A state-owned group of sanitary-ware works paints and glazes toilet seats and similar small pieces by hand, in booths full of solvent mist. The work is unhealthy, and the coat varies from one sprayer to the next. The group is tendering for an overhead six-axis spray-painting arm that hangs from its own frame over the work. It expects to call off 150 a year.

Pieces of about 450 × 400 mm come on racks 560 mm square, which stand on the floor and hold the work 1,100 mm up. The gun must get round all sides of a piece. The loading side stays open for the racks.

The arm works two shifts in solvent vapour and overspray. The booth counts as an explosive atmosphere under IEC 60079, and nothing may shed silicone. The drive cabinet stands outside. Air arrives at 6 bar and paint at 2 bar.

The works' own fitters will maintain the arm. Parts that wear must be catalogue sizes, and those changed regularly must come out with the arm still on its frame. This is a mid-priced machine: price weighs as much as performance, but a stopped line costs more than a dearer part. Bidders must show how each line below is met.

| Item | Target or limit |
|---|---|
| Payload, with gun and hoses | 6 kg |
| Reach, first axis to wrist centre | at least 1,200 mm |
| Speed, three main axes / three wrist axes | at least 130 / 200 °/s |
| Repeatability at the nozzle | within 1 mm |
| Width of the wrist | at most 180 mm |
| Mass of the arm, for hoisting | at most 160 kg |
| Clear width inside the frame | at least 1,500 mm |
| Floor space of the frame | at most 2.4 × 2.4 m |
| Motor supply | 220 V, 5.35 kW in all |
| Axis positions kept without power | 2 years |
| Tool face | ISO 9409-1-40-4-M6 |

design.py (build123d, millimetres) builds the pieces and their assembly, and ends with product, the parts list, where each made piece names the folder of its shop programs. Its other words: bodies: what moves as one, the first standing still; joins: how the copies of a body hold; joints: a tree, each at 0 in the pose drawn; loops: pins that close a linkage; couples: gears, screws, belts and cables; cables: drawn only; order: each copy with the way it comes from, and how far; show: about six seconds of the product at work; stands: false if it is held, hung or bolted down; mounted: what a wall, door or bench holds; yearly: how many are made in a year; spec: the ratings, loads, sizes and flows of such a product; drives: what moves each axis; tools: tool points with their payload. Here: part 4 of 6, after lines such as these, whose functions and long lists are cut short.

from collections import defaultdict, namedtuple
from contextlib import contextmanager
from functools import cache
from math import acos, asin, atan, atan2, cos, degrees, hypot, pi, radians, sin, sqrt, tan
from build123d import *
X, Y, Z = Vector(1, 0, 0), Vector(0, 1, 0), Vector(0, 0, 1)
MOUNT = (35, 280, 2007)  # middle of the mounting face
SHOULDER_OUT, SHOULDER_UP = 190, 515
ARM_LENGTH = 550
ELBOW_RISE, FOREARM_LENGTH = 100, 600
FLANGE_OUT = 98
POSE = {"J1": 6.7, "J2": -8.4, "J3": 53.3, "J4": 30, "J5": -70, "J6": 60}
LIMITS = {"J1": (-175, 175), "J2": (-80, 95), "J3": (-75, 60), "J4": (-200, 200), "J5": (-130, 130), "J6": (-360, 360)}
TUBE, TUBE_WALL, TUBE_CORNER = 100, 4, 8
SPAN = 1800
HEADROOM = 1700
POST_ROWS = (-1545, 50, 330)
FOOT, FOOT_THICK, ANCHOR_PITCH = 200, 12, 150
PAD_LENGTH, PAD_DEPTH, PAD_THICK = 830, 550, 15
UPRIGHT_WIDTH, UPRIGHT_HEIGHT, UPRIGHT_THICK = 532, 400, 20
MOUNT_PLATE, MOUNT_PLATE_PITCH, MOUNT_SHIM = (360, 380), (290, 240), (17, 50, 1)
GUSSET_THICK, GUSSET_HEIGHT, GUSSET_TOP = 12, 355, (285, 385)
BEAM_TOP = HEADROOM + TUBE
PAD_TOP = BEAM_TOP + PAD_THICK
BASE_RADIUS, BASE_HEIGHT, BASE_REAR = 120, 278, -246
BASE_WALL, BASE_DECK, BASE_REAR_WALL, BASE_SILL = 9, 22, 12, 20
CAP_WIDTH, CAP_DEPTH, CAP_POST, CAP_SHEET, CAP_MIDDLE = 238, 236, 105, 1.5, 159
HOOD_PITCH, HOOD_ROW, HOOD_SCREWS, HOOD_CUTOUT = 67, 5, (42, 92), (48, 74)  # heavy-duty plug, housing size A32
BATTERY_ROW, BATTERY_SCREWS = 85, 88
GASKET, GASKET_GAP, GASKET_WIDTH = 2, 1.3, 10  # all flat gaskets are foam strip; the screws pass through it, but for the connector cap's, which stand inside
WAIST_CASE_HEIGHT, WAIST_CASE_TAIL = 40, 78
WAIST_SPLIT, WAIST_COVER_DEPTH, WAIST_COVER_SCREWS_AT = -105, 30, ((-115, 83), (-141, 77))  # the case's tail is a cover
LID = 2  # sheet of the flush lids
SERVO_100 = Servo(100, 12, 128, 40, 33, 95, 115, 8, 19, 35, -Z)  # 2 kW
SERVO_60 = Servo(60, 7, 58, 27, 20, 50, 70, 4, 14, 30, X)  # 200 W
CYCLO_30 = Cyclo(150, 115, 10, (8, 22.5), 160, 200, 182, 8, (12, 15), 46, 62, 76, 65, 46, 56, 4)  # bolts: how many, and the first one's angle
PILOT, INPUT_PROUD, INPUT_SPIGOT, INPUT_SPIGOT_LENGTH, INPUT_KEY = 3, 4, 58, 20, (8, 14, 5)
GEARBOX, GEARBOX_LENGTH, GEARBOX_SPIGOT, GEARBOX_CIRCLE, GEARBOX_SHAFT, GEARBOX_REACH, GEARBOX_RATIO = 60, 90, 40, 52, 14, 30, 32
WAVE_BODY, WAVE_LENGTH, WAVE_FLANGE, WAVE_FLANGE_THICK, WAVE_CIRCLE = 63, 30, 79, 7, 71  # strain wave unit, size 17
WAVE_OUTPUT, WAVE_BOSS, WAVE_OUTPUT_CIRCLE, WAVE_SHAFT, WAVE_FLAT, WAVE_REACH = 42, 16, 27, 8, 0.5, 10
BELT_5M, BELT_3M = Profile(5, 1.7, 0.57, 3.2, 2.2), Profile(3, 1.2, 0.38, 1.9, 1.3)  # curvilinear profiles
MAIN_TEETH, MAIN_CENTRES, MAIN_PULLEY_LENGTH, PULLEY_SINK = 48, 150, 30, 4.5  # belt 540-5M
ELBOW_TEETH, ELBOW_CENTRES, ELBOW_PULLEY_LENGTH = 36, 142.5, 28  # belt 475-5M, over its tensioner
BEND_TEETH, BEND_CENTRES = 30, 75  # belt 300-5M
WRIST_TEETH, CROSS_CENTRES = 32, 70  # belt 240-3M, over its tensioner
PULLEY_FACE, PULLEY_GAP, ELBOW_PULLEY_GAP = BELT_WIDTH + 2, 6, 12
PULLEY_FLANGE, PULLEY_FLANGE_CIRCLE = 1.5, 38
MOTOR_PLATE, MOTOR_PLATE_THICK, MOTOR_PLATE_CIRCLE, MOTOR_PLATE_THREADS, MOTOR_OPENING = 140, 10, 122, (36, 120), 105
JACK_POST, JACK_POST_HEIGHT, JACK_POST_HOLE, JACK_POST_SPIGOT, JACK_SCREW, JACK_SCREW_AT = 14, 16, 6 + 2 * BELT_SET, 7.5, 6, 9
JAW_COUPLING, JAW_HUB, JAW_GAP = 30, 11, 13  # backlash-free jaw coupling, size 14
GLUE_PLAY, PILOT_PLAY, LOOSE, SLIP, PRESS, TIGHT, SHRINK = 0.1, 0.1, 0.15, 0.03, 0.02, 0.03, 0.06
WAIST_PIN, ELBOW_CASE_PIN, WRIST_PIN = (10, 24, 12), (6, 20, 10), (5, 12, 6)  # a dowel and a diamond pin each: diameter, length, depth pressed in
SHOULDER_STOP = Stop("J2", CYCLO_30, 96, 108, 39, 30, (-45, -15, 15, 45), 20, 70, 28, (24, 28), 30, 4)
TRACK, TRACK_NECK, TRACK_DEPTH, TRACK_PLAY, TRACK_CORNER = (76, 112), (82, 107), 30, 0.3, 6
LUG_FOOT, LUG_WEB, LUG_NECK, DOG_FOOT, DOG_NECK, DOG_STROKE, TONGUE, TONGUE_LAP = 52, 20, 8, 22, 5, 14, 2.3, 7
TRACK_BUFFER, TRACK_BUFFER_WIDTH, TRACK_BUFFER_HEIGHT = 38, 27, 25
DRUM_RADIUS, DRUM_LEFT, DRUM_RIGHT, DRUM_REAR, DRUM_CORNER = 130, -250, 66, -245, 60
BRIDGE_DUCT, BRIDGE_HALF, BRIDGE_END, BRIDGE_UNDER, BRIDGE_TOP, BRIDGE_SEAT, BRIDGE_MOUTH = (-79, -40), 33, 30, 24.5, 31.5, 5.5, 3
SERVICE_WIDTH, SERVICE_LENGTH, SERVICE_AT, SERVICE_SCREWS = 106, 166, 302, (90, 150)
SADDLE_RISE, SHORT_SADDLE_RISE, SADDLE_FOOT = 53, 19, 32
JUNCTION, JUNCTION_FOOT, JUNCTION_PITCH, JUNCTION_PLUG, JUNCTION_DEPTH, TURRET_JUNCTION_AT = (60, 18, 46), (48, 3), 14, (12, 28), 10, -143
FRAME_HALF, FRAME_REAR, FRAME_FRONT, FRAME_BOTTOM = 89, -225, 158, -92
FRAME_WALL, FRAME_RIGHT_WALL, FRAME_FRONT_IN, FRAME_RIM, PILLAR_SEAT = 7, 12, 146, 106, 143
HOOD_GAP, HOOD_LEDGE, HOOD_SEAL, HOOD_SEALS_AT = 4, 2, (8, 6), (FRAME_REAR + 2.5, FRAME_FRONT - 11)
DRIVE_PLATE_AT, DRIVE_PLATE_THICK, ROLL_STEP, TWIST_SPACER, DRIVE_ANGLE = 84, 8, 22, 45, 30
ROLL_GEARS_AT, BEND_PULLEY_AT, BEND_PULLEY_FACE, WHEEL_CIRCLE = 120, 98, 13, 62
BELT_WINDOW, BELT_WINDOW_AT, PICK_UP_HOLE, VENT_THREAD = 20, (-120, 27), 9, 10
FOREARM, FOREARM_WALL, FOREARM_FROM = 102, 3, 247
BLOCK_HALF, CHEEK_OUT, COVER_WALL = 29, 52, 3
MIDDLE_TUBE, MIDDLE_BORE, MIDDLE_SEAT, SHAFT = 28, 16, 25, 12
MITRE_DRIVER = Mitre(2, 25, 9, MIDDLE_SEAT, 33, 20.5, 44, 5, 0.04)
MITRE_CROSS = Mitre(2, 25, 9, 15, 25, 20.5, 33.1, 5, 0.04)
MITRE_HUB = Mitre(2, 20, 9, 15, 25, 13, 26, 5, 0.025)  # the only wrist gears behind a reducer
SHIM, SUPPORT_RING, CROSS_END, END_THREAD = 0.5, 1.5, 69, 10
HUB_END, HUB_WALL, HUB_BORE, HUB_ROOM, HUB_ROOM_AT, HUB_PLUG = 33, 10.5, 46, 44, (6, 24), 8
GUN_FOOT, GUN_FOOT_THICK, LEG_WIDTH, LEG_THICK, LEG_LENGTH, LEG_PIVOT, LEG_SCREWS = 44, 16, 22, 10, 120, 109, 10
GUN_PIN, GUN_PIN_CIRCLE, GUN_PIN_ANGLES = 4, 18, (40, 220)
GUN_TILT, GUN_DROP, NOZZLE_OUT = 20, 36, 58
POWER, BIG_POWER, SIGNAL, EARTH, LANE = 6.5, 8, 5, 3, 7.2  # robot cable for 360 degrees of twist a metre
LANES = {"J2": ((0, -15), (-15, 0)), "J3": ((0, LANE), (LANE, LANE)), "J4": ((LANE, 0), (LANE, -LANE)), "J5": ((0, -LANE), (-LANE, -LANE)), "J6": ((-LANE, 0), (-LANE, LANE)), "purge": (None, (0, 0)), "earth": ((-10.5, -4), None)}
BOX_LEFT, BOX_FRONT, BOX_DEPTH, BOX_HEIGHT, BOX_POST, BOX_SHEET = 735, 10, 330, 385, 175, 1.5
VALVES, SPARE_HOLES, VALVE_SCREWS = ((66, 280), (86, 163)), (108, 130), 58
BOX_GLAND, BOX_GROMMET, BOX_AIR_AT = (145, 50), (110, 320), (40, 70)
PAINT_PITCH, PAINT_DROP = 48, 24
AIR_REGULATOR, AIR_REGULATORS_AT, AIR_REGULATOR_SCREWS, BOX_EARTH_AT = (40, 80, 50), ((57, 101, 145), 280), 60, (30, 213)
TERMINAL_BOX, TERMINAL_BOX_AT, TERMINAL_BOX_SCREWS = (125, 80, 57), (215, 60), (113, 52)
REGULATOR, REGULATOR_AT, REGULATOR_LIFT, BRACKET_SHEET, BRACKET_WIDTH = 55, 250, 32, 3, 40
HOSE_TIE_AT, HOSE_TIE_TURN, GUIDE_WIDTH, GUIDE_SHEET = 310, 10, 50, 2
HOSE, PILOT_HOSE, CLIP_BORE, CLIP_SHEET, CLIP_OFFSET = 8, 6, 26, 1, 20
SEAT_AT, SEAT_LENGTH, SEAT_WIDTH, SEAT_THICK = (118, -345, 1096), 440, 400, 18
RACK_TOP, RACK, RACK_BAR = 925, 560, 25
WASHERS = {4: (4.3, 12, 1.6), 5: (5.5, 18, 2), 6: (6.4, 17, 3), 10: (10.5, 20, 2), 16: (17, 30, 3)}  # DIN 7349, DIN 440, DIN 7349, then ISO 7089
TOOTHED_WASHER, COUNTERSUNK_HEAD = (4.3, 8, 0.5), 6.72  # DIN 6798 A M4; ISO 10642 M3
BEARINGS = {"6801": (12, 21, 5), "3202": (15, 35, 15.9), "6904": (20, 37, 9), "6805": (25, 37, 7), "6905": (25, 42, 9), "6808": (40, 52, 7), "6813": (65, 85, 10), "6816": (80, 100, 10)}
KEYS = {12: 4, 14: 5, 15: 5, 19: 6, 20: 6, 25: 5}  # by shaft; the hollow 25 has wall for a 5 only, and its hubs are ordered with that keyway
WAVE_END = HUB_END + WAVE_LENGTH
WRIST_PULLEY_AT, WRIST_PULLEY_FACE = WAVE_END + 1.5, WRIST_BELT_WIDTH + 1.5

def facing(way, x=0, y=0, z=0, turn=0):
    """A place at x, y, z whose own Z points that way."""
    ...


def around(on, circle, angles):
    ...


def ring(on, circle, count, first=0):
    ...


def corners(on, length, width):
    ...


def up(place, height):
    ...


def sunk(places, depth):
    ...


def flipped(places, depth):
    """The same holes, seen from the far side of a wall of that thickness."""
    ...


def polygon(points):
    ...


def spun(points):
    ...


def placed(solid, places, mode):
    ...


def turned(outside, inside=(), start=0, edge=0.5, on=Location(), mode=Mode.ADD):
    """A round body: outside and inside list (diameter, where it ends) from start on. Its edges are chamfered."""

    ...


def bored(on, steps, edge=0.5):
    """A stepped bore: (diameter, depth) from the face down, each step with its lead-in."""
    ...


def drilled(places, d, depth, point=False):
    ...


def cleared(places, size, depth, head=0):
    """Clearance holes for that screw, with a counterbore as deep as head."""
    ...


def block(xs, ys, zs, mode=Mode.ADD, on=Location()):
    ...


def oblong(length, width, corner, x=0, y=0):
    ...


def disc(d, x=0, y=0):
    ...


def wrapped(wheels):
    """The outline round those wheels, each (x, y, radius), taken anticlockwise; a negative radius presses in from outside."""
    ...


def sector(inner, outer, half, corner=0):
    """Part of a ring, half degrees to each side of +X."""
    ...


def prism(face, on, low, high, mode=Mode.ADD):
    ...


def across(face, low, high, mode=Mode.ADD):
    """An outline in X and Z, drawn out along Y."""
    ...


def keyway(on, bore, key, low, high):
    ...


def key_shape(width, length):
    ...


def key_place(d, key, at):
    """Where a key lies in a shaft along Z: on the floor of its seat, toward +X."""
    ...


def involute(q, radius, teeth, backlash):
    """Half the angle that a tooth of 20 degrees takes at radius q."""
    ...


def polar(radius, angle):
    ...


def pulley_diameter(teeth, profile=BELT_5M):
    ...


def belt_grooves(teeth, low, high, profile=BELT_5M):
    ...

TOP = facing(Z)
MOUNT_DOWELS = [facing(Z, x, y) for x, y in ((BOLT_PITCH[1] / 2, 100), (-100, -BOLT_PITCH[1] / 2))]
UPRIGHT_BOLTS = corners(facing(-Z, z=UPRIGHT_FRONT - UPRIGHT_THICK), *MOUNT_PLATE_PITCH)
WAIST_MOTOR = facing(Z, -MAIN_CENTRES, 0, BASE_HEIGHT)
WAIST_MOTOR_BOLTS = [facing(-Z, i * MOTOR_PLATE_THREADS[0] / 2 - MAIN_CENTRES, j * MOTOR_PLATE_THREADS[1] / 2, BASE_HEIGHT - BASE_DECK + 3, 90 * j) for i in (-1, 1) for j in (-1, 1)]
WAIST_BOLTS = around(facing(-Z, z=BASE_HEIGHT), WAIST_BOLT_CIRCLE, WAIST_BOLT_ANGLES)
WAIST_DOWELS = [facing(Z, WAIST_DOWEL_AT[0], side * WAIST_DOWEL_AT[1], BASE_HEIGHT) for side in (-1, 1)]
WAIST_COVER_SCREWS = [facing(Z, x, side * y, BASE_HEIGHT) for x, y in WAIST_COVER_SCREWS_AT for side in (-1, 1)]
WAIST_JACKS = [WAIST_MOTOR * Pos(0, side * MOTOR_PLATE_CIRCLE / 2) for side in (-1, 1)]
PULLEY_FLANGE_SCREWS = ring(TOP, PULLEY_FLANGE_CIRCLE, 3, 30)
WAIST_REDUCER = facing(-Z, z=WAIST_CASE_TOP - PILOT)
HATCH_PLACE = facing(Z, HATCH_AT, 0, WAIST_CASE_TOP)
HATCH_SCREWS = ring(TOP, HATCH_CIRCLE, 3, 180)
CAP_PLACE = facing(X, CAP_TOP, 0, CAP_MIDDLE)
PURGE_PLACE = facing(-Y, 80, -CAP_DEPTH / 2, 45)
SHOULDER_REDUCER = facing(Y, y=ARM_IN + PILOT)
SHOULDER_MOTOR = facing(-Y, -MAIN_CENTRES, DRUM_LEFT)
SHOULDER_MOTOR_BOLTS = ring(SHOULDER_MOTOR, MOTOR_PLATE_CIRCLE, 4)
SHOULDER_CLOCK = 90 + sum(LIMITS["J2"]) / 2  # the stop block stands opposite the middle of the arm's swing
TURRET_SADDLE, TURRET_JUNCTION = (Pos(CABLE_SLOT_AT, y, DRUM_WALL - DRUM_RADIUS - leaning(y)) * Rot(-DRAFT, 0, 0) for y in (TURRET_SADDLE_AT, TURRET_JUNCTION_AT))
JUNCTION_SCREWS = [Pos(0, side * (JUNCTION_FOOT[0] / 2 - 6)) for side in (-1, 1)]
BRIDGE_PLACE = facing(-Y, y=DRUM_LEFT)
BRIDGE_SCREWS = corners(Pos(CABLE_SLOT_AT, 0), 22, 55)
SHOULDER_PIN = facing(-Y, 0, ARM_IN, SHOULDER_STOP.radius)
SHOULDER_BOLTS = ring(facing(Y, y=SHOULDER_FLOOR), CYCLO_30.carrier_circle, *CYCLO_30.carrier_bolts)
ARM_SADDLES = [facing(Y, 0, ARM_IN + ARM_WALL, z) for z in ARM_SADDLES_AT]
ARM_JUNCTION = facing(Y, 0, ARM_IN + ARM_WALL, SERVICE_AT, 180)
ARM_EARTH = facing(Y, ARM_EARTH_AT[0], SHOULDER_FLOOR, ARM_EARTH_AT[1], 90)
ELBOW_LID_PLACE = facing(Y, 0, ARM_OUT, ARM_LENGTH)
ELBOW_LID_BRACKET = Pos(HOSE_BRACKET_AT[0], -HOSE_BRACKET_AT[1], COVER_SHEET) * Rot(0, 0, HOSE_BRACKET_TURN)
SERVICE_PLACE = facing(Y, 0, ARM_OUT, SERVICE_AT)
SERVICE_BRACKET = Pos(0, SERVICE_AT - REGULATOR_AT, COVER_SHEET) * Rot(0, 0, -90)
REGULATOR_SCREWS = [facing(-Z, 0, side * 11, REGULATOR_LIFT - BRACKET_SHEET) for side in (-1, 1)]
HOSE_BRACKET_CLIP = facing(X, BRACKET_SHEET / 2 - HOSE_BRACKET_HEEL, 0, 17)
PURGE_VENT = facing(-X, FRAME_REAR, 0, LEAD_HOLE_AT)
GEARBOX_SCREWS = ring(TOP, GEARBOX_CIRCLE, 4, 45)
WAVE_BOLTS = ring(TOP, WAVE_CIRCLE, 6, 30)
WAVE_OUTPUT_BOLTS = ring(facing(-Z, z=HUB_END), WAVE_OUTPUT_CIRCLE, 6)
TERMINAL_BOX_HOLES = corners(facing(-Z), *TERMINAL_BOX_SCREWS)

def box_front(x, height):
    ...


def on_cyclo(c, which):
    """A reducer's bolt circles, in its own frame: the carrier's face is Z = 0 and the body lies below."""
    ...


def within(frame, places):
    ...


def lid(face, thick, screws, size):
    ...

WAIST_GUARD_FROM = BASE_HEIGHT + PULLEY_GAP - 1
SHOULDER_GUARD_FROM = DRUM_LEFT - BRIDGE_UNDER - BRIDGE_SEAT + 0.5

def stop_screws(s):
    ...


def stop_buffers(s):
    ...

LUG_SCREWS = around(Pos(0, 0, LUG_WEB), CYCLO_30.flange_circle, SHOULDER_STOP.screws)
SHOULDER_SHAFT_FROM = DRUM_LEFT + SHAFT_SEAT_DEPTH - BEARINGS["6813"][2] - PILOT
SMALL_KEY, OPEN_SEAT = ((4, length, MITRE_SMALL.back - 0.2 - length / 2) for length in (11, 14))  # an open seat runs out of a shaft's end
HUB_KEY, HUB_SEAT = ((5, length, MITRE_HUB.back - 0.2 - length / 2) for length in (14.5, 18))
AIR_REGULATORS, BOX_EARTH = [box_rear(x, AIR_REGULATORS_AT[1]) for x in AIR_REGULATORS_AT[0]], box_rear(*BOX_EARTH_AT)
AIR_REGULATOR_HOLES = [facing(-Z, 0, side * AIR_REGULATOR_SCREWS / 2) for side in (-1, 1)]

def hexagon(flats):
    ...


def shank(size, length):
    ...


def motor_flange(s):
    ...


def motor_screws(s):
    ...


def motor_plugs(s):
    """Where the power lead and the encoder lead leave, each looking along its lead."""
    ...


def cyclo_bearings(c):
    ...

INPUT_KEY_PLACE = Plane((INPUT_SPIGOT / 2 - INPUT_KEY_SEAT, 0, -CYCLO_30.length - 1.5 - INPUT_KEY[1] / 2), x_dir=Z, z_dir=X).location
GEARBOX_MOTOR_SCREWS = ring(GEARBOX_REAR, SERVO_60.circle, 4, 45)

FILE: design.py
@cache
def make_gearbox_case():
    """The output's face is Z = 0."""
    with BuildPart() as part:
        turned([(GEARBOX, 0), (GEARBOX_SPIGOT - SLIP, PILOT)], start=15 - GEARBOX_LENGTH)
        prism(motor_flange(SERVO_60), TOP, -GEARBOX_LENGTH, 16 - GEARBOX_LENGTH)
        turned([(SERVO_60.spigot, 3.5 - GEARBOX_LENGTH), (26.1, -55), (37, -19.9), (17.1, PILOT)], start=-GEARBOX_LENGTH, edge=0, mode=Mode.SUBTRACT)
        drilled(GEARBOX_SCREWS, 5, 14)
        drilled(GEARBOX_MOTOR_SCREWS, SERVO_60.bolt, 12)
    return part.part


@cache
def make_gearbox_output():
    key = KEYS[GEARBOX_SHAFT]
    with BuildPart() as part:
        turned([(36, -20), (17, PILOT + 1), (GEARBOX_SHAFT, GEARBOX_REACH)], start=-47)
        prism(key_shape(key, 20), key_place(GEARBOX_SHAFT, key, GEARBOX_REACH - 12), -0.5, key)
        drilled([Pos(0, 0, GEARBOX_REACH)], 5, 12)
    return part.part


def clamp_slit(d, low, high, heights):
    """The slit of a clamping hub, with the screws that draw it shut."""
    block((-d, 0), (-0.75, 0.75), (low, high), Mode.SUBTRACT)
    screws = [facing(Y, -0.37 * d, 0, z) for z in heights]
    turned([(5.5, d)], start=2, edge=0, on=screws, mode=Mode.SUBTRACT)
    turned([(2.5, 2), (4.5, 4.5)], start=-2, edge=0, on=screws)


@cache
def make_gearbox_input():
    start, end = PILOT + 1 - GEARBOX_LENGTH, SERVO_60.reach + 1 - GEARBOX_LENGTH
    with BuildPart() as part:
        turned([(26, -56), (10, -47.5)], start=start)
        bored(facing(-Z, z=start), [(SERVO_60.shaft, end - start)])
        keyway(TOP, SERVO_60.shaft, KEYS[SERVO_60.shaft], start, end)
        clamp_slit(26, start, end, [start + 6])
    return part.part


@cache
def make_wave_case():
    """In the cheek's frame, as are its output and input; the cross-roller bearing and the gearing are undrawn."""
    with BuildPart() as part:
        outside = [(WAVE_BODY - SLIP, CHEEK_OUT), (WAVE_FLANGE, CHEEK_OUT + WAVE_FLANGE_THICK), (WAVE_BODY, WAVE_END)]
        turned(outside, [(WAVE_OUTPUT + 0.1, HUB_END + 3.9), (WAVE_OUTPUT + 8.1, HUB_END + 11.1), (WAVE_OUTPUT + 0.1, WAVE_END - 5), (WAVE_SHAFT + 2.1, WAVE_END)], HUB_END + 1, 0.3)
        cleared(sunk(WAVE_BOLTS, -CHEEK_OUT - WAVE_FLANGE_THICK), 4, WAVE_FLANGE_THICK)
    return part.part


@cache
def make_wave_output():
    with BuildPart() as part:
        turned([(WAVE_BOSS - SLIP, HUB_END), (WAVE_OUTPUT, HUB_END + 4), (WAVE_OUTPUT + 8, HUB_END + 11), (WAVE_OUTPUT, HUB_END + 13)], start=HUB_END - 2, edge=0.3)
        drilled(WAVE_OUTPUT_BOLTS, 5, 9)
    return part.part


@cache
def make_wave_input():
    with BuildPart() as part:
        turned([(WAVE_OUTPUT - 2, WAVE_END - 5.1), (WAVE_SHAFT + 2, WAVE_END + 0.5), (WAVE_SHAFT, WAVE_END + WAVE_REACH)], start=HUB_END + 13.5, edge=0.3)
        block((-WAVE_SHAFT, WAVE_SHAFT), (WAVE_SHAFT / 2 - WAVE_FLAT, WAVE_SHAFT), (WAVE_END + 1, WAVE_END + WAVE_REACH), Mode.SUBTRACT)
    return part.part


Pulley = namedtuple("Pulley", "profile teeth bore face hub hub_length flanges held")
PULLEYS = {
    "Motor pulley": Pulley(BELT_5M, MAIN_TEETH, SERVO_100.shaft, PULLEY_FACE, 40, MOTOR_PLATE_THICK + PULLEY_GAP - PILOT - 1, 1, "key and set screw"),
    "Jack pulley": Pulley(BELT_5M, ELBOW_TEETH, BEARINGS["6904"][0], PULLEY_FACE, 30, ELBOW_PULLEY_GAP, 1, "key and set screw"),
    "Bend motor pulley": Pulley(BELT_5M, BEND_TEETH, SERVO_60.shaft, BEND_PULLEY_FACE, 24, BEND_PULLEY_AT - DRIVE_PLATE_AT - PILOT - 1, 2, "key and set screw"),
    "Tube pulley": Pulley(BELT_5M, BEND_TEETH, MIDDLE_SEAT, BEND_PULLEY_FACE, 32, ROLL_GEARS_AT - BEND_PULLEY_AT - BEND_PULLEY_FACE, 0, "key and set screw"),
    "Bend pulley": Pulley(BELT_3M, WRIST_TEETH, MITRE_CROSS.bore, WRIST_PULLEY_FACE, 26, WRIST_PULLEY_AT - CHEEK_OUT, 2, "key and end screw"),
    "Twist pulley": Pulley(BELT_3M, WRIST_TEETH, SHAFT, WRIST_PULLEY_FACE, 26, WRIST_PULLEY_AT - CHEEK_OUT, 2, "key and end screw"),
    "Reducer pulley": Pulley(BELT_3M, WRIST_TEETH, WAVE_SHAFT, WRIST_PULLEY_FACE, 16, WRIST_PULLEY_AT - WAVE_END - 0.5, 0, "set screw on a flat"),
}


def pulley_screw(p, radius):
    return facing(Y, 0, radius, p.face / 2)


@cache
def make_stock_pulley(p):
    """The teeth run from Z = 0 up to face; the hub lies below. One with a single flange is tapped for the other."""
    d = pulley_diameter(p.teeth, p.profile)
    with BuildPart() as part:
        turned([(p.hub, 0), (d, p.face)], [(p.bore, p.face)], -p.hub_length, 0.3)
        belt_grooves(p.teeth, 0, p.face, p.profile)
        for z in (-1, p.face)[: p.flanges]:
            turned([(d + 5, 1)], [(p.bore, 1)], edge=0, on=Pos(0, 0, z))
        if p.flanges == 1:
            drilled(sunk(PULLEY_FLANGE_SCREWS, -p.face), 4, 11)
        if "key" in p.held:
            keyway(TOP, p.bore, KEYS[p.bore], -p.hub_length, p.face + 1)
        if "set screw" in p.held:
            drilled([pulley_screw(p, d / 2)], 4, (d - p.bore) / 2 + 1)
        else:
            prism(disc(WASHERS[5][1] + 3), TOP, CROSS_END - WRIST_PULLEY_AT, p.face + 1, Mode.SUBTRACT)
    return part.part


@cache
def make_belt(profile, teeth, centres, width, tensioner=None):
    """Drawn as its back, which lies on the tips of two equal pulleys; the second stands toward -X, and the tensioner presses from +Y."""
    tip = pulley_diameter(teeth, profile) / 2
    wheels = [(0, 0, tip), *([(*tensioner.at, -tensioner.roller / 2 - profile.back)] if tensioner else []), (-centres, 0, tip)]
    with BuildPart() as part:
        prism(wrapped([(x, y, radius + profile.back) for x, y, radius in wheels]), TOP, -width / 2, width / 2)
        prism(wrapped(wheels), TOP, -width / 2, width / 2, Mode.SUBTRACT)
    return part.part


@cache
def make_tensioner_post(t):
    """An eccentric one is turned about its screw; a plain one is screwed from below, through a slot."""
    with BuildPart() as part:
        turned([(t.axle + 2, t.low), (t.axle, t.high - 1), (t.axle + 2, t.high)], edge=0.3)
        if t.throw:
            cleared([Pos(-t.throw, 0, t.high)], t.bolt, t.high)
        else:
            drilled([facing(-Z)], t.bolt, 14)
    return part.part


@cache
def make_tensioner_roller(t):
    """With its ball bearings."""
    with BuildPart() as part:
        turned([(t.roller, t.high - 0.1)], [(t.axle + 0.1, t.high - 1.1), (t.axle + 2.2, t.high - 0.1)], t.low + 0.1, 0.3)
    return part.part


@cache
def make_coupling(d, length, first, second, middle):
    """Slit clamp coupling: the first bore is keyed, and runs from Z = 0 to the middle."""
    with BuildPart() as part:
        turned([(d, length)], [(first, middle), (second, length)])
        keyway(TOP, first, KEYS[first], 0, middle)
        clamp_slit(d, 0, length, [4, middle + 4])
    return part.part


def jaws(angles, grown=0, mode=Mode.ADD):
    prism(sector(8, JAW_COUPLING / 2 + grown, 20), [Rot(0, 0, angle) for angle in angles], JAW_HUB, JAW_HUB + JAW_GAP - 1.5, mode)


@cache
def make_jaw_hub(bore):
    """Each half of the twist coupling is clamped on its shaft in the open; they plug together, and slide 1 mm either way."""
    with BuildPart() as part:
        turned([(JAW_COUPLING, JAW_HUB)], [(bore, JAW_HUB)], edge=0)
        keyway(TOP, bore, KEYS[bore], 0, JAW_HUB)
        clamp_slit(JAW_COUPLING, 0, JAW_HUB, [JAW_HUB / 2])
        jaws((45, 225))
    return part.part


@cache
def make_spider():
    with BuildPart() as part:
        turned([(JAW_COUPLING, JAW_HUB + JAW_GAP - 1.5)], [(10, JAW_HUB + JAW_GAP - 1.5)], JAW_HUB + 1.5, 0)
        jaws(range(45, 360, 90), 1, Mode.SUBTRACT)
    return part.part


MITRE_SCREW = facing(-X, -MITRE_DRIVER.hub / 2, 0, 32)


@cache
def make_mitre_gear(m):
    """Z runs out from the apex; a tooth and the keyway stand on +X."""
    radius, slant = m.module * m.teeth / 2, sqrt(2)
    cone = radius * slant
    toe = 1 - m.face / cone

    def heel(height, angle=0):
        return polar(radius + height / slant, angle) + Z * (radius - height / slant)

    tip, back = heel(m.module), heel(-2 * m.module)
    along = heel(0, pi / m.teeth).normalized()
    flanks = [[heel(h, pi / m.teeth + side * (pi / m.teeth - slant * involute(cone + h, cone, m.teeth * slant, m.backlash))) for h in (-1.25 * m.module, 0, 1.1 * m.module)] for side in (-1, 1)]

    def gap(distance):
        left, right, (outside,) = ([p * (distance / p.dot(along)) for p in points] for points in (*flanks, [heel(2 * m.module, pi / m.teeth)]))
        return Wire([Edge.make_three_point_arc(*left), Edge.make_line(left[0], right[0]), Edge.make_three_point_arc(*right), Edge.make_line(left[2], outside), Edge.make_line(right[2], outside)])

    with BuildPart() as part:
        web = 2 * radius * toe - m.web
        bore = m.bore - PRESS * (m is MITRE_HUB)
        add(spun([(bore / 2, m.web), (web, m.web), (tip.X * toe, tip.Z * toe), (tip.X, tip.Z), (back.X, back.Z), (m.hub / 2, back.Z), (m.hub / 2, m.back), (bore / 2, m.back)]))
        placed(Solid.make_loft([gap(cone * toe - 1), gap(cone + 1)], ruled=True), [Rot(0, 0, 360 * k / m.teeth) for k in range(m.teeth)], Mode.SUBTRACT)
        keyway(TOP, m.bore, m.key, m.web, m.back)
        if m is MITRE_DRIVER:
            drilled([MITRE_SCREW], 4, 5)
    return part.part


# ======== Bought electrics and paint parts ========

PLUG_WIDTH, PLUG_LENGTH, PLUG_FLANGE, PLUG_BASE, PLUG_HEIGHT, PLUG_INSERT = 56, 82, 4, 26, 84, 18
CELL, CELL_LENGTH = 34.2, 61.5  # size D
CRADLE_LENGTH, CRADLE_WIDTH, CRADLE_HEIGHT, CRADLE_LIP = 70, 37, 24, 3
CELL_PLACE = facing(-X, CELL_LENGTH / 2, 0, CRADLE_HEIGHT - CRADLE_LIP)
PLUG_ENTRY = facing(Y, 0, PLUG_LENGTH / 2 + 24, PLUG_HEIGHT - 26)


@cache
def make_plug_socket():
    with BuildPart() as part:
        prism(oblong(PLUG_WIDTH, HOOD_SCREWS[1] + 10, 3), TOP, 0, PLUG_FLANGE)
        prism(oblong(PLUG_WIDTH, PLUG_LENGTH, 4), TOP, PLUG_FLANGE, PLUG_BASE)
        prism(oblong(HOOD_CUTOUT[0] - 2, HOOD_CUTOUT[1] - 2, 3), TOP, -PLUG_INSERT, PLUG_BASE + 10)
        for side in (-1, 1):
            block((side * PLUG_WIDTH / 2, side * (PLUG_WIDTH / 2 + 3)), (-30, 30), (PLUG_BASE - 14, PLUG_BASE - 2))
        cleared(corners(Pos(0, 0, PLUG_FLANGE), *HOOD_SCREWS), 4, PLUG_FLANGE)
    return part.part


@cache
def make_plug_hood():
    with BuildPart() as part:
        prism(oblong(PLUG_WIDTH, PLUG_LENGTH, 4), TOP, PLUG_BASE, PLUG_HEIGHT)
        fillet(part.faces().sort_by(Axis.Z)[-1].edges(), 3)
        prism(oblong(HOOD_CUTOUT[0] - 2, HOOD_CUTOUT[1] - 2, 3), TOP, PLUG_BASE, PLUG_HEIGHT - 4, Mode.SUBTRACT)
        prism(hexagon(36), PLUG_ENTRY, -25, -10)
        turned([(32, 0)], start=-10, edge=2, on=PLUG_ENTRY)
    return part.part


@cache
def make_cell_clip():
    with BuildPart() as part:
        lid(oblong(BATTERY_SCREWS + 10, CRADLE_WIDTH + 3, 3), 2, [Pos(side * BATTERY_SCREWS / 2, 0) for side in (-1, 1)], 4)
        block((-CRADLE_LENGTH / 2, CRADLE_LENGTH / 2), (-CRADLE_WIDTH / 2, CRADLE_WIDTH / 2), (2, CRADLE_HEIGHT))
        turned([(CELL, CELL_LENGTH)], edge=0, on=CELL_PLACE, mode=Mode.SUBTRACT)
    return part.part


@cache
def make_lithium_cell():
    with BuildPart() as part:
        turned([(CELL, CELL_LENGTH - 1), (5, CELL_LENGTH)])
    return part.part


@cache
def make_purge_inlet():
    with BuildPart() as part:
        prism(hexagon(19), TOP, 0, 8)
        turned([(14, 16)], start=-12)
        drilled([Pos(0, 0, 16)], 6, 28)
    return part.part


VENT_BODY, VENT_LENGTH = 30, 36
VENT_PORT, VENT_SOCKET = facing(Z, z=VENT_LENGTH + 4), facing(-Y, 0, -VENT_BODY / 2 - 8, 24)


@cache
def make_purge_vent():
    """Screwed into the wall from inside. It holds the housings' overpressure, and its switches prove that and the flow out."""
    with BuildPart() as part:
        shank(VENT_THREAD, FRAME_WALL + 0.5)
        turned([(16, 2), (14, VENT_LENGTH + 4)])
        prism(oblong(VENT_BODY, VENT_BODY, 4), TOP, 2, VENT_LENGTH)
        turned([(12, 0)], start=-9, on=VENT_SOCKET)
        drilled([VENT_PORT], 6, VENT_LENGTH + FRAME_WALL + 5)
    return part.part


@cache
def make_hood_seal():
    """Drawn as fitted: the hood squeezes it by a third, which takes up the casting's scatter."""
    width = HOOD_SEAL[0]
    with BuildPart() as part:
        turned([(2 * FRAME_HALF + 1, width)], [(2 * (FRAME_HALF - HOOD_GAP), width)], edge=0)
        split(bisect_by=Plane((0, HOOD_LEDGE + 0.5, 0), z_dir=Y))
    return part.part


LUG_SHEET, LUG_MOUTH = 0.8, facing(X, 16, 0, 2.5)


@cache
def make_earth_lug():
    with BuildPart() as part:
        lid(key_shape(10, 14).moved(Pos(2, 0)), LUG_SHEET, [TOP], 5)
        turned([(4.6, 0)], start=-9, edge=0, on=LUG_MOUTH)
    return part.part


MANIFOLD = 22
AIR_PORTS = [facing(Z, 17 * (k - 1.5), 0, MANIFOLD + 40) for k in range(4)]
PAINT_PORTS, PAINT_INLETS = ([facing(Z, side * PAINT_PITCH / 2, y, MANIFOLD + out) for side in (-1, 1)] for y, out in ((0, 40), (PAINT_DROP, 24)))
AIR_INLET = facing(-Y, BOX_AIR_AT[0] - VALVES[0][0], -62, BOX_AIR_AT[1] - BOX_SHEET)
VALVE_SOCKET = facing(Z, 0, 24, MANIFOLD + 12)
PAINT_EARTH = facing(Z, 0, -8, MANIFOLD, -90)


def manifold(ports):
    prism(oblong(VALVE_SCREWS + 12, VALVE_SCREWS + 12, 3), TOP, 0, MANIFOLD)
    for port in ports:
        block((-8, 8), (-34, 12), (-40, -12), on=port)
    turned([(13, 0)], start=-13, on=[*ports, VALVE_SOCKET])
    drilled(corners(facing(-Z), VALVE_SCREWS, VALVE_SCREWS), 4, 9)


@cache
def make_air_valves():
    """Atomising, fan, trigger and pilot air; an elbow brings the supply down from the top gland."""
    x, y, z = AIR_INLET.position
    with BuildPart() as part:
        manifold(AIR_PORTS)
        turned([(14, 12)], on=facing(-Y, x, y + 28, MANIFOLD / 2))
        turned([(16, z + 10)], start=2, on=Pos(x, y + 17))
        turned([(15, 0)], start=-17, on=AIR_INLET)
    return part.part


@cache
def make_paint_valves():
    """Supply and return."""
    with BuildPart() as part:
        manifold(PAINT_PORTS)
        turned([(18, 0)], start=-25, on=PAINT_INLETS)
        drilled([PAINT_EARTH], 5, 9)
    return part.part


AIR_REGULATOR_IN, AIR_REGULATOR_OUT, AIR_REGULATOR_SOCKET = (facing(Z, 0, y, AIR_REGULATOR[2] + 12) for y in (0, 26, -26))


@cache
def make_air_regulator():
    with BuildPart() as part:
        prism(oblong(*AIR_REGULATOR[:2], 3), TOP, 0, AIR_REGULATOR[2])
        turned([(13, 0)], start=-13, on=[AIR_REGULATOR_IN, AIR_REGULATOR_OUT, AIR_REGULATOR_SOCKET])
        drilled(AIR_REGULATOR_HOLES, 4, 9)
    return part.part


TERMINAL_INLET = facing(-X, -TERMINAL_BOX[0] / 2 - 22, BOX_GLAND[1] - TERMINAL_BOX_AT[1], 26)
TERMINAL_OUTLETS = [facing(Y, 19 * (k - 2.5), TERMINAL_BOX[1] / 2 + 16, 26) for k in range(6)]


@cache
def make_terminal_box():
    """Sealed, with a gland for each lead; its lid faces the door."""
    length, width, height = TERMINAL_BOX
    with BuildPart() as part:
        prism(oblong(length, width, 5), TOP, 0, height)
        turned([(7, 2)], on=corners(up(TOP, height), length - 12, width - 12))
        prism(hexagon(24), TERMINAL_INLET, -23, 0)
        prism(hexagon(15), TERMINAL_OUTLETS, -17, 0)
        drilled(TERMINAL_BOX_HOLES, 4, 9)
    return part.part


@cache
def make_gland():
    with BuildPart() as part:
        prism(hexagon(24), TOP, 0, 16)
        turned([(20, 0), (22, 25)], start=-13, edge=1)
        drilled([Pos(0, 0, 25)], 13, 38)
    return part.part


@cache
def make_grommet():
    with BuildPart() as part:
        turned([(46, -BOX_SHEET), (40, 0), (46, 3)], [(32, 3)], -BOX_SHEET - 3, 1)
    return part.part


REGULATOR_PORTS = [Pos(0, 0, 11) * facing(way, *(way * (REGULATOR / 2 + 26))) for way in (Y, X)]
PILOT_PORT = facing(Z, z=66)


@cache
def make_regulator():
    with BuildPart() as part:
        turned([(REGULATOR - 9, 20), (REGULATOR, 40), (REGULATOR - 15, 48), (10, 66)], edge=1.5)
        turned([(12, 0)], start=-34, on=REGULATOR_PORTS)
        prism(hexagon(15), REGULATOR_PORTS, -22, -8)
        turned([(6, 43)], start=39, edge=0, on=ring(TOP, REGULATOR - 8, 6))
        drilled([Pos(screw.position.X, screw.position.Y) * facing(-Z) for screw in REGULATOR_SCREWS], 4, 9)
    return part.part


CLIP_EYE = facing(X, 0, CLIP_OFFSET, CLIP_BORE / 2 + CLIP_SHEET + 0.5)


@cache
def make_hose_clip():
    with BuildPart() as part:
        turned([(CLIP_BORE + 2 * CLIP_SHEET, 6)], [(CLIP_BORE, 6)], -6, 0, CLIP_EYE)
        block((-6, 6), (-6, CLIP_OFFSET), (0, CLIP_SHEET))
        cleared([Pos(0, 0, CLIP_SHEET)], 5, CLIP_SHEET)
    return part.part


@cache
def make_harness_saddle(rise):
    """Holds the harness between one joint's twist and the next; the harness runs along Y."""
    with BuildPart() as part:
        turned([(SADDLE_FOOT, 2), (8, rise - CLIP_BORE / 2 - 0.5)])
        turned([(CLIP_BORE + 4, 5)], [(CLIP_BORE, 5)], -5, 0, facing(Y, z=rise))
    return part.part


def junction_way(column, row):
    """The floor of one of a junction's twelve sockets; its plug stands toward +Y."""
    return facing(Y, (column - 0.5) * JUNCTION_PITCH, JUNCTION[1] / 2 - JUNCTION_DEPTH, SADDLE_RISE + row * JUNCTION_PITCH)


def plug_section():
    """One corner is cut off, as its key."""
    half = JUNCTION_PLUG[0] / 2
    return polygon([(-half, -half), (half, -half), (half, half - 3), (half - 3, half), (-half, half)])


@cache
def make_junction_socket():
    """Parts the harness between two joints; the harness runs along Y."""
    (width, depth, height), (foot, thick) = JUNCTION, JUNCTION_FOOT
    with BuildPart() as part:
        lid(oblong(width / 2, foot, 4), thick, JUNCTION_SCREWS, 4)
        block((-width / 4, width / 4), (-thick, thick), (thick, SADDLE_RISE))
        block((-width / 2, width / 2), (-depth / 2, depth / 2), (SADDLE_RISE - height / 2, SADDLE_RISE + height / 2))
        prism(plug_section(), [junction_way(column, row) for column in (-1, 0, 1, 2) for row in (-1, 0, 1)], 0, JUNCTION_DEPTH, Mode.SUBTRACT)
    return part.part


@cache
def make_junction_plug():
    """One to a cable; it passes through a guard tube beside the other cables."""
    with BuildPart() as part:
        prism(plug_section(), TOP, 0, JUNCTION_PLUG[1] - 5)
        turned([(JUNCTION_PLUG[0] - 2, JUNCTION_PLUG[1])], start=JUNCTION_DEPTH)
    return part.part


TIE_THICK, TIE_WIDTH, BUNDLE = 1.2, 5, 22


@cache
def make_forearm_tie():
    """Goes round the forearm, the guide's foot and the hoses, which lie toward +X."""
    foot = FOREARM / 2 + GUIDE_SHEET
    with BuildPart() as part:
        for grown, mode in ((TIE_THICK, Mode.ADD), (0, Mode.SUBTRACT)):
            radius, corner, crown = FOREARM / 2 + grown, Vector(foot + 0.6 * grown, GUIDE_WIDTH / 2 + grown), Vector(foot + BUNDLE + grown, 8 + grown / 2)
            touch = polar(radius, atan2(corner.Y, corner.X) + acos(radius / corner.length))
            upper = [touch, corner, crown]
            lower = [Vector(p.X, -p.Y) for p in upper]
            prism(Face(Wire([Edge.make_three_point_arc(lower[0], X * -radius, touch), *Wire.make_polygon(upper + lower[::-1], close=False).edges()])), TOP, -TIE_WIDTH / 2, TIE_WIDTH / 2, mode)
        block((-4, 4), (FOREARM / 2 + 0.5, FOREARM / 2 + 6), (-4, 4))
    return part.part


@cache
def make_hose_tie():
    with BuildPart() as part:
        turned([(BUNDLE + 2 * TIE_THICK, TIE_WIDTH / 2)], [(BUNDLE, TIE_WIDTH / 2)], -TIE_WIDTH / 2, 0)
        block((BUNDLE / 2 + 0.5, BUNDLE / 2 + 6), (-3, 3), (-3, 3))
    return part.part


GUN_PIVOT = facing(Y, GUN_DROP, GUN_FOOT / 2)
GUN_EARTH = facing(-Y, 18, -GUN_FOOT / 2, -10, -90)
GUN_PORTS = [facing(-Z, x, y, -44) for x, y in ((27, -13), (27, 13), (13, 17), (-13, 15), (13, -17))]


@cache
def make_gun_body():
    """It sprays along +Z; the lug that the leg clamps stands toward +X."""
    with BuildPart() as part:
        prism(oblong(56, GUN_FOOT, 4, 7), TOP, -26, 4)
        turned([(22, -26), (38, 22), (26, 34), (33, 40)], start=-40, edge=1)
        turned([(26, 0)], start=-20, on=GUN_PIVOT)
        turned([(11, 0)], start=-19, on=GUN_PORTS)
        prism(hexagon(12), GUN_PORTS, -18.5, -12)
        turned([(12, 34)], start=10, on=facing(-X, z=12))
        drilled([GUN_PIVOT], 8, 15)
        drilled(around(GUN_PIVOT * Rot(0, 0, 180 - GUN_TILT), GUN_PIN_CIRCLE, GUN_PIN_ANGLES), GUN_PIN, 7)
        drilled([GUN_EARTH], 5, 9)
        paint = GUN_PORTS[0].position
        drilled([GUN_PORTS[0]], 4, 32)
        drilled([Plane((paint.X, paint.Y, -15), z_dir=(paint.X, paint.Y, 0)).location], 4.5, hypot(paint.X, paint.Y))
        drilled([Pos(0, 0, 40)], 5, 59)
    return part.part

@cache
def make_air_cap():
    with BuildPart() as part:
        turned([(38, NOZZLE_OUT - 6), (27, NOZZLE_OUT - 2), (5, NOZZLE_OUT)], start=40, edge=1.5)
        for side in (-1, 1):
            across(polygon([(side * 6, NOZZLE_OUT - 3), (side * 13, NOZZLE_OUT - 3), (side * 13, NOZZLE_OUT + 7), (side * 10, NOZZLE_OUT + 7)]), -4, 4)
        bored(facing(-Z, z=40), [(5, 14), (1.3, NOZZLE_OUT - 40)], 0)
    return part.part


@cache
def make_needle_knob():
    with BuildPart() as part:
        turned([(18, -84), (12, -72), (6, -40)], start=-98, edge=1)
        block((-5, 5), (-20, 20), (-95, -89))
    return part.part


# ======== The work ========

SEAT_PINS = [(x, side * y) for x, y in ((-130, 115), (130, 150)) for side in (-1, 1)]


@cache
def make_seat():
    with BuildPart() as part:
        with BuildSketch():
            Ellipse(SEAT_LENGTH / 2 + 30, SEAT_WIDTH / 2)
            with Locations((SEAT_LENGTH / 2 - 30, 0)):
                Rectangle(100, SEAT_WIDTH, align=(Align.MIN, Align.CENTER), mode=Mode.SUBTRACT)
            fillet([v for v in vertices() if v.X > 0], 30)
            with Locations((-40, 0)):
                Ellipse(140, 110, mode=Mode.SUBTRACT)
        extrude(amount=-SEAT_THICK)
        fillet(part.faces().sort_by(Axis.Z)[-1].edges(), 10)
    return part.part


@cache
def make_work_rack():
    """Stands on the floor under the seat."""
    with BuildPart() as part:
        prism(oblong(RACK, RACK, 2), TOP, RACK_TOP - RACK_BAR, RACK_TOP)
        window = (RACK - 3 * RACK_BAR) / 2
        prism(oblong(window, window, 1), corners(TOP, window + RACK_BAR, window + RACK_BAR), 0, RACK_TOP, Mode.SUBTRACT)
        for x in {x for x, _ in SEAT_PINS}:
            block((x - 10, x + 10), (-RACK / 2 + 1, RACK / 2 - 1), (RACK_TOP - 20, RACK_TOP))
        turned([(6, SEAT_AT[2] - SEAT_THICK)], start=RACK_TOP, edge=0, on=[Pos(*pin) for pin in SEAT_PINS])
        turned([(400, 12), (90, RACK_TOP - RACK_BAR)], edge=0)
    return part.part


# ======== Build list: where each copy stands, what it moves with, and when it goes in ========

WALL = Plane(MOUNT, x_dir=-Z, z_dir=-Y).location
TURRET = WALL * Rot(0, 0, POSE["J1"]) * Pos(SHOULDER_OUT, 0, SHOULDER_UP)
ARM = TURRET * Rot(0, POSE["J2"], 0)
ELBOW = ARM * Pos(0, 0, ARM_LENGTH) * Rot(0, POSE["J3"], 0)
ROLL = ELBOW * Pos(0, 0, ELBOW_RISE) * Rot(POSE["J4"], 0, 0)
WRIST = ROLL * Pos(FOREARM_LENGTH, 0, 0)
HUB = WRIST * Rot(0, POSE["J5"], 0)
TOOL = HUB * Rot(POSE["J6"], 0, 0) * facing(X, FLANGE_OUT)
LEG = TOOL * Plane((GUN_FOOT / 2, 0, 0), x_dir=Z, z_dir=X).location
GUN = HUB * Rot(POSE["J6"], 0, 0) * Pos(FLANGE_OUT + LEG_PIVOT, 0, 0) * Rot(0, GUN_TILT, 0) * Plane(X * GUN_DROP, x_dir=-X, z_dir=-Z).location
ALONG = ROLL * facing(X)
DRIVES = ELBOW * facing(X, DRIVE_PLATE_AT, 0, ELBOW_RISE)
CAP = WALL * CAP_PLACE
CELL_CLIP = CAP * Pos(0, BATTERY_ROW, CAP_SHEET)
PURGE_INLET = up(CAP * PURGE_PLACE, -CAP_SHEET) * Rot(180, 0, 90)
VENT = up(ELBOW * PURGE_VENT, -FRAME_WALL - 0.5) * Rot(180, 0, 0)  # socket toward the floor, where its lead runs
BOX_LUGS = [up(BOX_EARTH, k * LUG_SHEET) * Rot(0, 0, turn) for k, turn in enumerate((-90, 0, 90))]
AIR_VALVES, PAINT_VALVES = flipped([box_front(*at) for at in VALVES], BOX_SHEET)
SERVICE = ARM * SERVICE_PLACE * Pos(0, 0, GASKET_GAP)
ELBOW_LID = ARM * ELBOW_LID_PLACE * Pos(0, 0, GASKET_GAP)
REGULATOR_PLACE = SERVICE * SERVICE_BRACKET * Pos(0, 0, REGULATOR_LIFT)
ELBOW_CLIP = ELBOW_LID * ELBOW_LID_BRACKET * HOSE_BRACKET_CLIP
FOREARM_TIE = ALONG * Pos(0, 0, HOSE_TIE_AT) * Rot(0, 0, 90 + HOSE_TIE_TURN)

places, bodies, joins, joints, couples, motors, levels = defaultdict(list), defaultdict(list), [], [], [], {}, [[]]


def way(on, move):
    return (on * Pos(move)).position - on.position


def copy(name, place, body):
    places[name].append(place)
    bodies[body].append(f"{name}-{len(places[name])}")
    return bodies[body][-1]


def step(copies, on, *moves, **how):
    """The moves lead from the place outward, and are given in the frame on."""
    path = [way(on, move) for move in moves]
    if len(path) == 1:
        how |= {"from": list(path[0].normalized()), "travel": path[0].length}
    elif path:
        how["path"] = [list(move) for move in path]
    levels[-1].append({"put": copies, **how})


def put(name, place, body, *moves, on=None, **held):
    """Puts one copy in; held names its joins, such as press="Shaft-1"."""
    new = copy(name, place, body)
    step([new], on or place, *moves)
    joins.extend([new, other, kind] for kind, others in held.items() for other in (others if isinstance(others, list) else [others]))
    return new


def put_all(name, at, body, *moves, **held):
    """Copies that come the same way go in at one step."""
    new = [copy(name, place, body) for place in at]
    step(new, at[0], *moves)
    joins.extend([one, other, kind] for kind, other in held.items() for one in new)
    return new


@contextmanager
def group(name, on, *moves):
    levels.append([])
    yield
    built = {"group": name, "steps": levels.pop()}
    levels[-1].append(built)
    step([f"@{name}"], on, *moves)


def caps(size, length, at, body, beyond=2):
    return put_all(f"Cap screw M{size}x{length}", at, body, Z * (length + beyond))


def washed_caps(length, at, body, beyond=5, size=6):
    put_all(f"Washer M{size}", at, body, Z * beyond)
    caps(size, length, sunk(at, -WASHERS[size][2]), body, beyond)


def buttons(size, length, at, body):
    return put_all(f"Button screw M{size}x{length}", at, body, Z * (length + 2))


def nuts(size, at, body):
    return put_all(f"Nut M{size}", at, body, Z * 12)


def dowels(d, length, at, depth, body, into, kind="Dowel"):
    return put_all(f"{kind} {d}x{length}", sunk(at, depth), body, Z * (depth + 2), press=into)


def diamond_pin(d, length, depth, place, centre, body, into):
    """Its lands stand square to the line from the centre that locates the piece."""
    toward = (place.inverse() * centre).position
    dowels(d, length, [place * Rot(0, 0, degrees(atan2(toward.Y, toward.X)))], depth, body, into, "Diamond pin")


def pin_pair(d, length, depth, at, body, into):
    """A dowel locates the piece, and a diamond pin clocks it."""
    dowels(d, length, at[:1], depth, body, into)
    diamond_pin(d, length, depth, at[1], at[0], body, into)


def key(d, size, shaft, body, into, *moves):
    width, length, at = size
    return put({SMALL_KEY: "Short key", HUB_KEY: "Hub key"}.get(size, f"Key {width}x{length}"), shaft * key_place(d, width, at), body, *(moves or [X * 8]), on=shaft, press=into)


def end_screw(place, body):
    put("Washer M5", place, body, Z * 5)
    buttons(5, 10, [up(place, WASHERS[5][2])], body)


def bearing(number, place, housing, shaft, *moves, on=None):
    """Housing and shaft are bodies; gives the outer ring and the inner ring."""
    rings = [copy(f"Bearing {number} {ring_name}", place, body) for ring_name, body in (("outer", housing), ("inner", shaft))]
    step(rings, on or place, *moves)
    return rings


def seated(rings, housing, shaft):
    joins.extend([ring_copy, other, "press"] for ring_copy, other in zip(rings, (housing, shaft)))


def hinge(name, on, place, moves=None):
    joints.append({"name": name, "type": "hinge", "on": on, "moves": moves or name, "at": list(place.position), "axis": list(way(place, Z))})
    if name in LIMITS:
        joints[-1]["range"] = [limit - POSE[name] for limit in LIMITS[name]]
    if name in ("J5", "J6"):
        joints[-1]["after"] = {axis: 0 for axis in LIMITS if axis != name}


def couple(follows, drive, between, **how):
    couples.append({"follows": follows, "drive": drive, "between": between, **how})


def meshed(place, teeth, mate, mate_teeth, contact):
    """Turns a gear until a gap of it faces its mate's tooth at that point."""
    own, other = ((on.inverse() * Pos(contact)).position for on in (place, mate))
    phase = degrees(atan2(other.Y, other.X)) * mate_teeth / 360 + degrees(atan2(own.Y, own.X)) * teeth / 360
    return place * Rot(0, 0, (phase % 1 - 0.5) * 360 / teeth)


def mitred(place, mate, teeth):
    return meshed(place, teeth, mate, teeth, place.position + way(place, Z) + way(mate, Z))


def belt(name, place, body):
    new = copy(name, place, body)
    step([new], place, in_place="wound")
    return new


def servo(axis, s, place, body, rotor_body, turned_to=None):
    """A rotor that is coupled straight to a shaft belongs to that shaft's body, and runs on its hinge."""
    fixed = [copy(f"Servo {s.frame} {part}", place, body) for part in ("stator", "brake", "encoder")]
    rotor = copy(f"Servo {s.frame} rotor", turned_to or place, rotor_body)
    step([*fixed, rotor], place, -Z * (s.reach + 2))
    if rotor_body.endswith("rotor"):
        hinge(rotor_body, body, place)
    motors[axis] = ([fixed[0], rotor], within(place, motor_plugs(s)))
    return rotor


def reducer(c, size, case, carrier, shaft, *moves):
    """Case, carrier and shaft are each a place and a body."""
    parts = [copy(f"Reducer {size} {part}", *on) for part, on in (("case", case), ("carrier", carrier), ("input", shaft))]
    inside = [copy(f"Reducer {size} bearing", up(case[0], at), case[1]) for at in cyclo_bearings(c)]
    step([*parts, *inside, copy(f"Reducer {size} seal", up(case[0], -13), case[1])], case[0], *moves)
    return parts


def set_pulley(name, place, body, *moves, on=None):
    p, pulley = PULLEYS[name], put(name, place, body, *moves, on=on)
    put("Set screw M4x6", place * pulley_screw(p, p.bore / 2 - WAVE_FLAT * ("flat" in p.held) + 6), body, Z * 30)
    return pulley


def tensioner(kind, name, place, body):
    """Gives the roller."""
    parts = [copy(f"{kind} tensioner post", place, body), copy(f"{kind} tensioner roller", place, f"{name} roller")]
    step(parts, place, Z * 30)
    hinge(f"{name} roller", body, place)
    return parts[1]


def fit_stop(name, s, flange, body, length):
    """The block with its buffers, on a reducer's flange."""
    with group(name.lower(), flange, Z * 50):
        put(f"{name} stop", flange, body)
        for place in stop_buffers(s):
            put(f"{name} buffer", flange * place, body, Z * (2 * s.stud + 2))
    caps(s.reducer.flange_bolt, length, within(flange, stop_screws(s)), body)


def plain_flange_screws(case):
    """Those of a large reducer that hold no stop."""
    return within(case, on_cyclo(CYCLO_30, "flange")[2:-2])


def main_motor(axis, name, seat, body):
    """A large servo on its plate, with its pulley; gives the pulley."""
    place = up(seat, -MOTOR_PLATE_THICK)
    with group(f"{name} motor", place, Z * 220):
        put("Motor plate", place, body)
        servo(axis, SERVO_100, place, body, f"{name} rotor")
        caps(8, 20, within(place, motor_screws(SERVO_100)), body)
        pulley = set_pulley("Motor pulley", up(seat, PULLEY_GAP), f"{name} rotor", Z * 35)
    return pulley


def main_pulley(place, body):
    pulley = put("Main pulley", place, body, -Z * 40)
    caps(CYCLO_30.shaft_bolt, 30, ring(place * facing(-Z, z=PULLEY_SINK), CYCLO_30.shaft_circle, 4, 45), body)
    return pulley


def earthing_screws(length, at, body):
    """The first screw earths what it holds: it goes in dry, on a toothed washer, and its seat is masked from the paint."""
    put("Toothed washer", at[0], body, Z * 5)
    buttons(4, length, [up(at[0], TOOTHED_WASHER[2]), *at[1:]], body)


def screwed_lid(name, place, body, screws, thick, length):
    put(name, place, body, Z * 20)
    earthing_screws(length, sunk(within(place, screws), -thick), body)


def screwed_flange(name, pulley, body, *moves):
    place = up(pulley, PULLEY_FACE)
    put(name, place, body, *moves)
    buttons(4, 10, sunk(within(place, PULLEY_FLANGE_SCREWS), -PULLEY_FLANGE), body)


def fit_junction(place, body, *moves):
    put("Junction socket", place, body, *moves)
    earthing_screws(10, sunk(within(place, JUNCTION_SCREWS), -JUNCTION_FOOT[1]), body)


def lane_way(lane, sense):
    """The socket that a lane of the harness takes; sense is -1 where the harness lies the other way up."""
    return junction_way(2, -1) if lane == LANES["earth"][0] else junction_way(round(-lane[0] / LANE), round(sense * lane[1] / LANE))


def plug_harness():
    lanes = [lane for use, pair in LANES.items() if use != "J2" for lane in pair if lane]
    for on, body, sense, used, moves in ((TURRET * TURRET_JUNCTION, "turret", 1, lanes, (X * -5, Z * 260)), (ARM * ARM_JUNCTION, "upper arm", -1, lanes[:-1], (Z * 90,))):
        step([copy("Junction plug", on * lane_way(lane, sense), body) for lane in used], on, Y * (JUNCTION_DEPTH + 2), *moves)


def base_bolts(at):
    put_all("Washer M16", at, "frame", Z * 10)
    put_all("Base bolt", sunk(at, -WASHERS[16][2]), "frame", Z * 42)


def build_portal():
    sides = [side * (SPAN + TUBE) / 2 for side in (-1, 1)]
    rails = []
    for x in sides:
        feet = put_all("Foot", [Pos(x, y) for y in POST_ROWS], "frame", Z * 20)
        posts = [put("Post", Pos(x, y, FOOT_THICK), "frame", Z * 50, weld=foot) for y, foot in zip(POST_ROWS, feet)]
        rails.append(put("Rail", facing(Y, x, POST_ROWS[0] - TUBE / 2, HEADROOM + TUBE / 2), "frame", Z * 50, on=TOP, weld=posts))
    beams = [put("Beam", facing(X, -SPAN / 2, y, HEADROOM + TUBE / 2), "frame", Z * 120, on=TOP, weld=rails) for y in POST_ROWS[1:]]
    pad = put("Bracket pad", Pos(MOUNT[0], PAD_DEPTH / 2, BEAM_TOP), "frame", Z * 50, weld=beams)
    upright = put("Bracket upright", WALL, "frame", Z * 50, on=TOP, weld=pad)
    for x in (-UPRIGHT_WIDTH / 2 - GUSSET_THICK, UPRIGHT_WIDTH / 2):
        put("Bracket gusset", facing(X, MOUNT[0] + x, 0, PAD_TOP), "frame", Z * 420, on=TOP, weld=[pad, upright])
    put_all("Mounting shim", sunk(within(WALL, UPRIGHT_BOLTS), UPRIGHT_THICK + MOUNT_SHIM[2]), "frame", -Z * 10)
    plate = put("Mounting plate", WALL, "frame", Z * 20)
    base_bolts(within(WALL, UPRIGHT_BOLTS))
    first, second = (pin.position for pin in MOUNT_DOWELS)
    for name, pin in zip(("Locating pin", "Diamond pin"), MOUNT_DOWELS):
        put(name, WALL * pin * Rot(0, 0, degrees(atan2(first.Y - second.Y, first.X - second.X))), "frame", Z * 14, press=plate)


def build_waist():
    base = put("Base", WALL, "frame")
    motor_pulley = main_motor("J1", "waist", WALL * WAIST_MOTOR, "frame")
    washed_caps(20, within(WALL, WAIST_MOTOR_BOLTS), "frame")
    pin_pair(*WAIST_PIN, within(WALL, WAIST_DOWELS), "frame", base)
    fixed = WALL * WAIST_REDUCER
    with group("turret", WALL, Z * 150):
        turret = put("Turret", TURRET, "turret")
        put("Harness saddle", TURRET * TURRET_SADDLE, "turret", Z * 260, glue=turret)
        fit_junction(TURRET * TURRET_JUNCTION, "turret", Z * 30, X * -20, Z * 230)
        cup = put("Guard cup", WALL, "turret", -Z * 120, glue=turret)
        turning = fixed * Rot(0, 0, 180 - POSE["J1"])
        case, _, shaft = reducer(CYCLO_30, 30, (turning, "turret"), (fixed, "frame"), (fixed, "waist input"), Z * 100)
        caps(8, 30, plain_flange_screws(turning), "turret")
        lug = up(turning, -CYCLO_30.flange_from)
        put("Waist lug", lug, "turret", Z * 50)
        caps(8, 50, within(lug, LUG_SCREWS), "turret")
        belt_case = put("Waist belt case", WALL, "frame", -Z * 20)
        caps(10, 25, sunk(within(fixed, on_cyclo(CYCLO_30, "carrier")), -10), "frame")
        put("Waist dog", up(WALL, BASE_HEIGHT), "frame", -Z * 60)
        ends = [up(WALL, BASE_HEIGHT + TRACK_DEPTH - TRACK_BUFFER_HEIGHT) * Rot(0, 0, side * (DOG_FOOT + TRACK_BUFFER / 2)) for side in (-1, 1)]
        put_all("Track buffer", ends, "frame", -Z * 30, glue=belt_case)
        pulley = main_pulley(up(WALL, BASE_HEIGHT + PULLEY_GAP), "waist input")
        put("Waist guard", up(WALL, WAIST_GUARD_FROM), "turret", -Z * 160, glue=cup)
    caps(10, 35, sunk(within(WALL, WAIST_BOLTS), 3 - BASE_DECK), "frame")
    # The belt goes in slack through the case's open end, under the reducer's pulley and up round it, then down over the motor's pulley.
    # It is changed the same way, once the harness is unplugged in the turret and let down into the base on a draw cord
    band = belt("Main belt", up(WALL, BASE_HEIGHT + PULLEY_GAP + PULLEY_FACE / 2), "frame")
    screwed_flange("Motor pulley flange", up(WALL * WAIST_MOTOR, PULLEY_GAP), "waist rotor", Z * 5, X * -60)
    put_all("Jack post", within(WALL, WAIST_JACKS), "frame", Z * 12, glue="Motor plate-1")
    put_all("Jack bolt", [WALL * post * facing(-X, MAIN_CENTRES + WAIST_SPLIT - 60, 0, JACK_SCREW_AT, 30) for post in WAIST_JACKS], "frame", Z * 62)
    put("Waist belt cover", WALL, "frame", X * -130)
    caps(4, 40, sunk(within(WALL, WAIST_COVER_SCREWS), 8 - WAIST_CASE_HEIGHT), "frame")
    screwed_lid("Waist hatch", up(WALL * HATCH_PLACE, -LID), "frame", HATCH_SCREWS, LID, 10)
    hinge("J1", "frame", WALL, "turret")
    hinge("waist input", "frame", WALL)
    couple("waist input", "J1", [shaft, case], ratio=120, unit=True)
    couple("waist rotor", "waist input", [motor_pulley, pulley], belt=band)


def build_shoulder():
    fixed, turning, hollow = TURRET * SHOULDER_REDUCER, ARM * SHOULDER_REDUCER, TURRET * facing(Y, y=SHOULDER_SHAFT_FROM)
    clocked = fixed * Rot(0, 0, SHOULDER_CLOCK)
    with group("shoulder reducer", fixed, Z * 390):
        _, carrier, shaft = reducer(CYCLO_30, 30, (clocked, "turret"), (turning, "upper arm"), (fixed, "shoulder input"))
        put("Input key", fixed * INPUT_KEY_PLACE, "shoulder input", Z * 8, press=shaft)
        long_shaft = put("Shoulder shaft", hollow, "shoulder input", -Z * 25, press=shaft)
    caps(8, 30, plain_flange_screws(clocked), "turret")
    fit_stop("Shoulder", SHOULDER_STOP, up(clocked, -CYCLO_30.flange_from), "turret", 60)
    seated(bearing("6813", up(hollow, PILOT), "turret", "shoulder input", -Z * 25), "Turret-1", long_shaft)
    pulley = main_pulley(up(hollow, PILOT - MAIN_PULLEY_LENGTH), "shoulder input")
    motor_pulley = main_motor("J2", "shoulder", TURRET * SHOULDER_MOTOR, "turret")
    washed_caps(25, within(TURRET, SHOULDER_MOTOR_BOLTS), "turret")
    band = belt("Main belt", TURRET * facing(Y, y=DRUM_LEFT - PULLEY_GAP - PULLEY_FACE / 2), "turret")
    screwed_flange("Motor pulley flange", up(TURRET * SHOULDER_MOTOR, PULLEY_GAP), "shoulder rotor", Z * 10)
    bridge = TURRET * BRIDGE_PLACE
    put("Cable bridge", bridge, "turret", Z * 40)
    caps(4, 40, sunk(within(bridge, BRIDGE_SCREWS), -BRIDGE_TOP), "turret")
    with group("upper arm", ARM, Y * 60):
        arm, s = put("Upper arm", ARM, "upper arm"), SHOULDER_STOP
        dowels(s.pin, s.pin_length, [ARM * SHOULDER_PIN], s.pin_length - s.pin_out, "upper arm", arm, "Stop pin")
        for saddle in ARM_SADDLES:
            put("Harness saddle", ARM * saddle, "upper arm", Y * 3, Z * (SERVICE_AT - saddle.position.Z), Y * 90, on=ARM, glue=arm)
        fit_junction(ARM * ARM_JUNCTION, "upper arm", Z * 90)
        earth_lug(ARM * ARM_EARTH, "upper arm")
    washed_caps(35, within(ARM, SHOULDER_BOLTS), "upper arm", size=10)
    put("Shoulder guard", ARM * facing(Y, y=SHOULDER_GUARD_FROM), "upper arm", Z * 510, glue=arm)
    hinge("J2", "turret", fixed, "upper arm")
    hinge("shoulder input", "turret", fixed)
    couple("shoulder input", "J2", [shaft, carrier], ratio=-119, unit=True)
    couple("shoulder rotor", "shoulder input", [motor_pulley, pulley], belt=band)


# The wrist's gears, each turned into mesh from the flange back to the motors
STEM_PLACE = up(TOOL, -FLANGE_OUT)
BEND_SHAFT, TWIST_SHAFT = (WRIST * facing(Y * side, -CROSS_CENTRES) for side in (-1, 1))
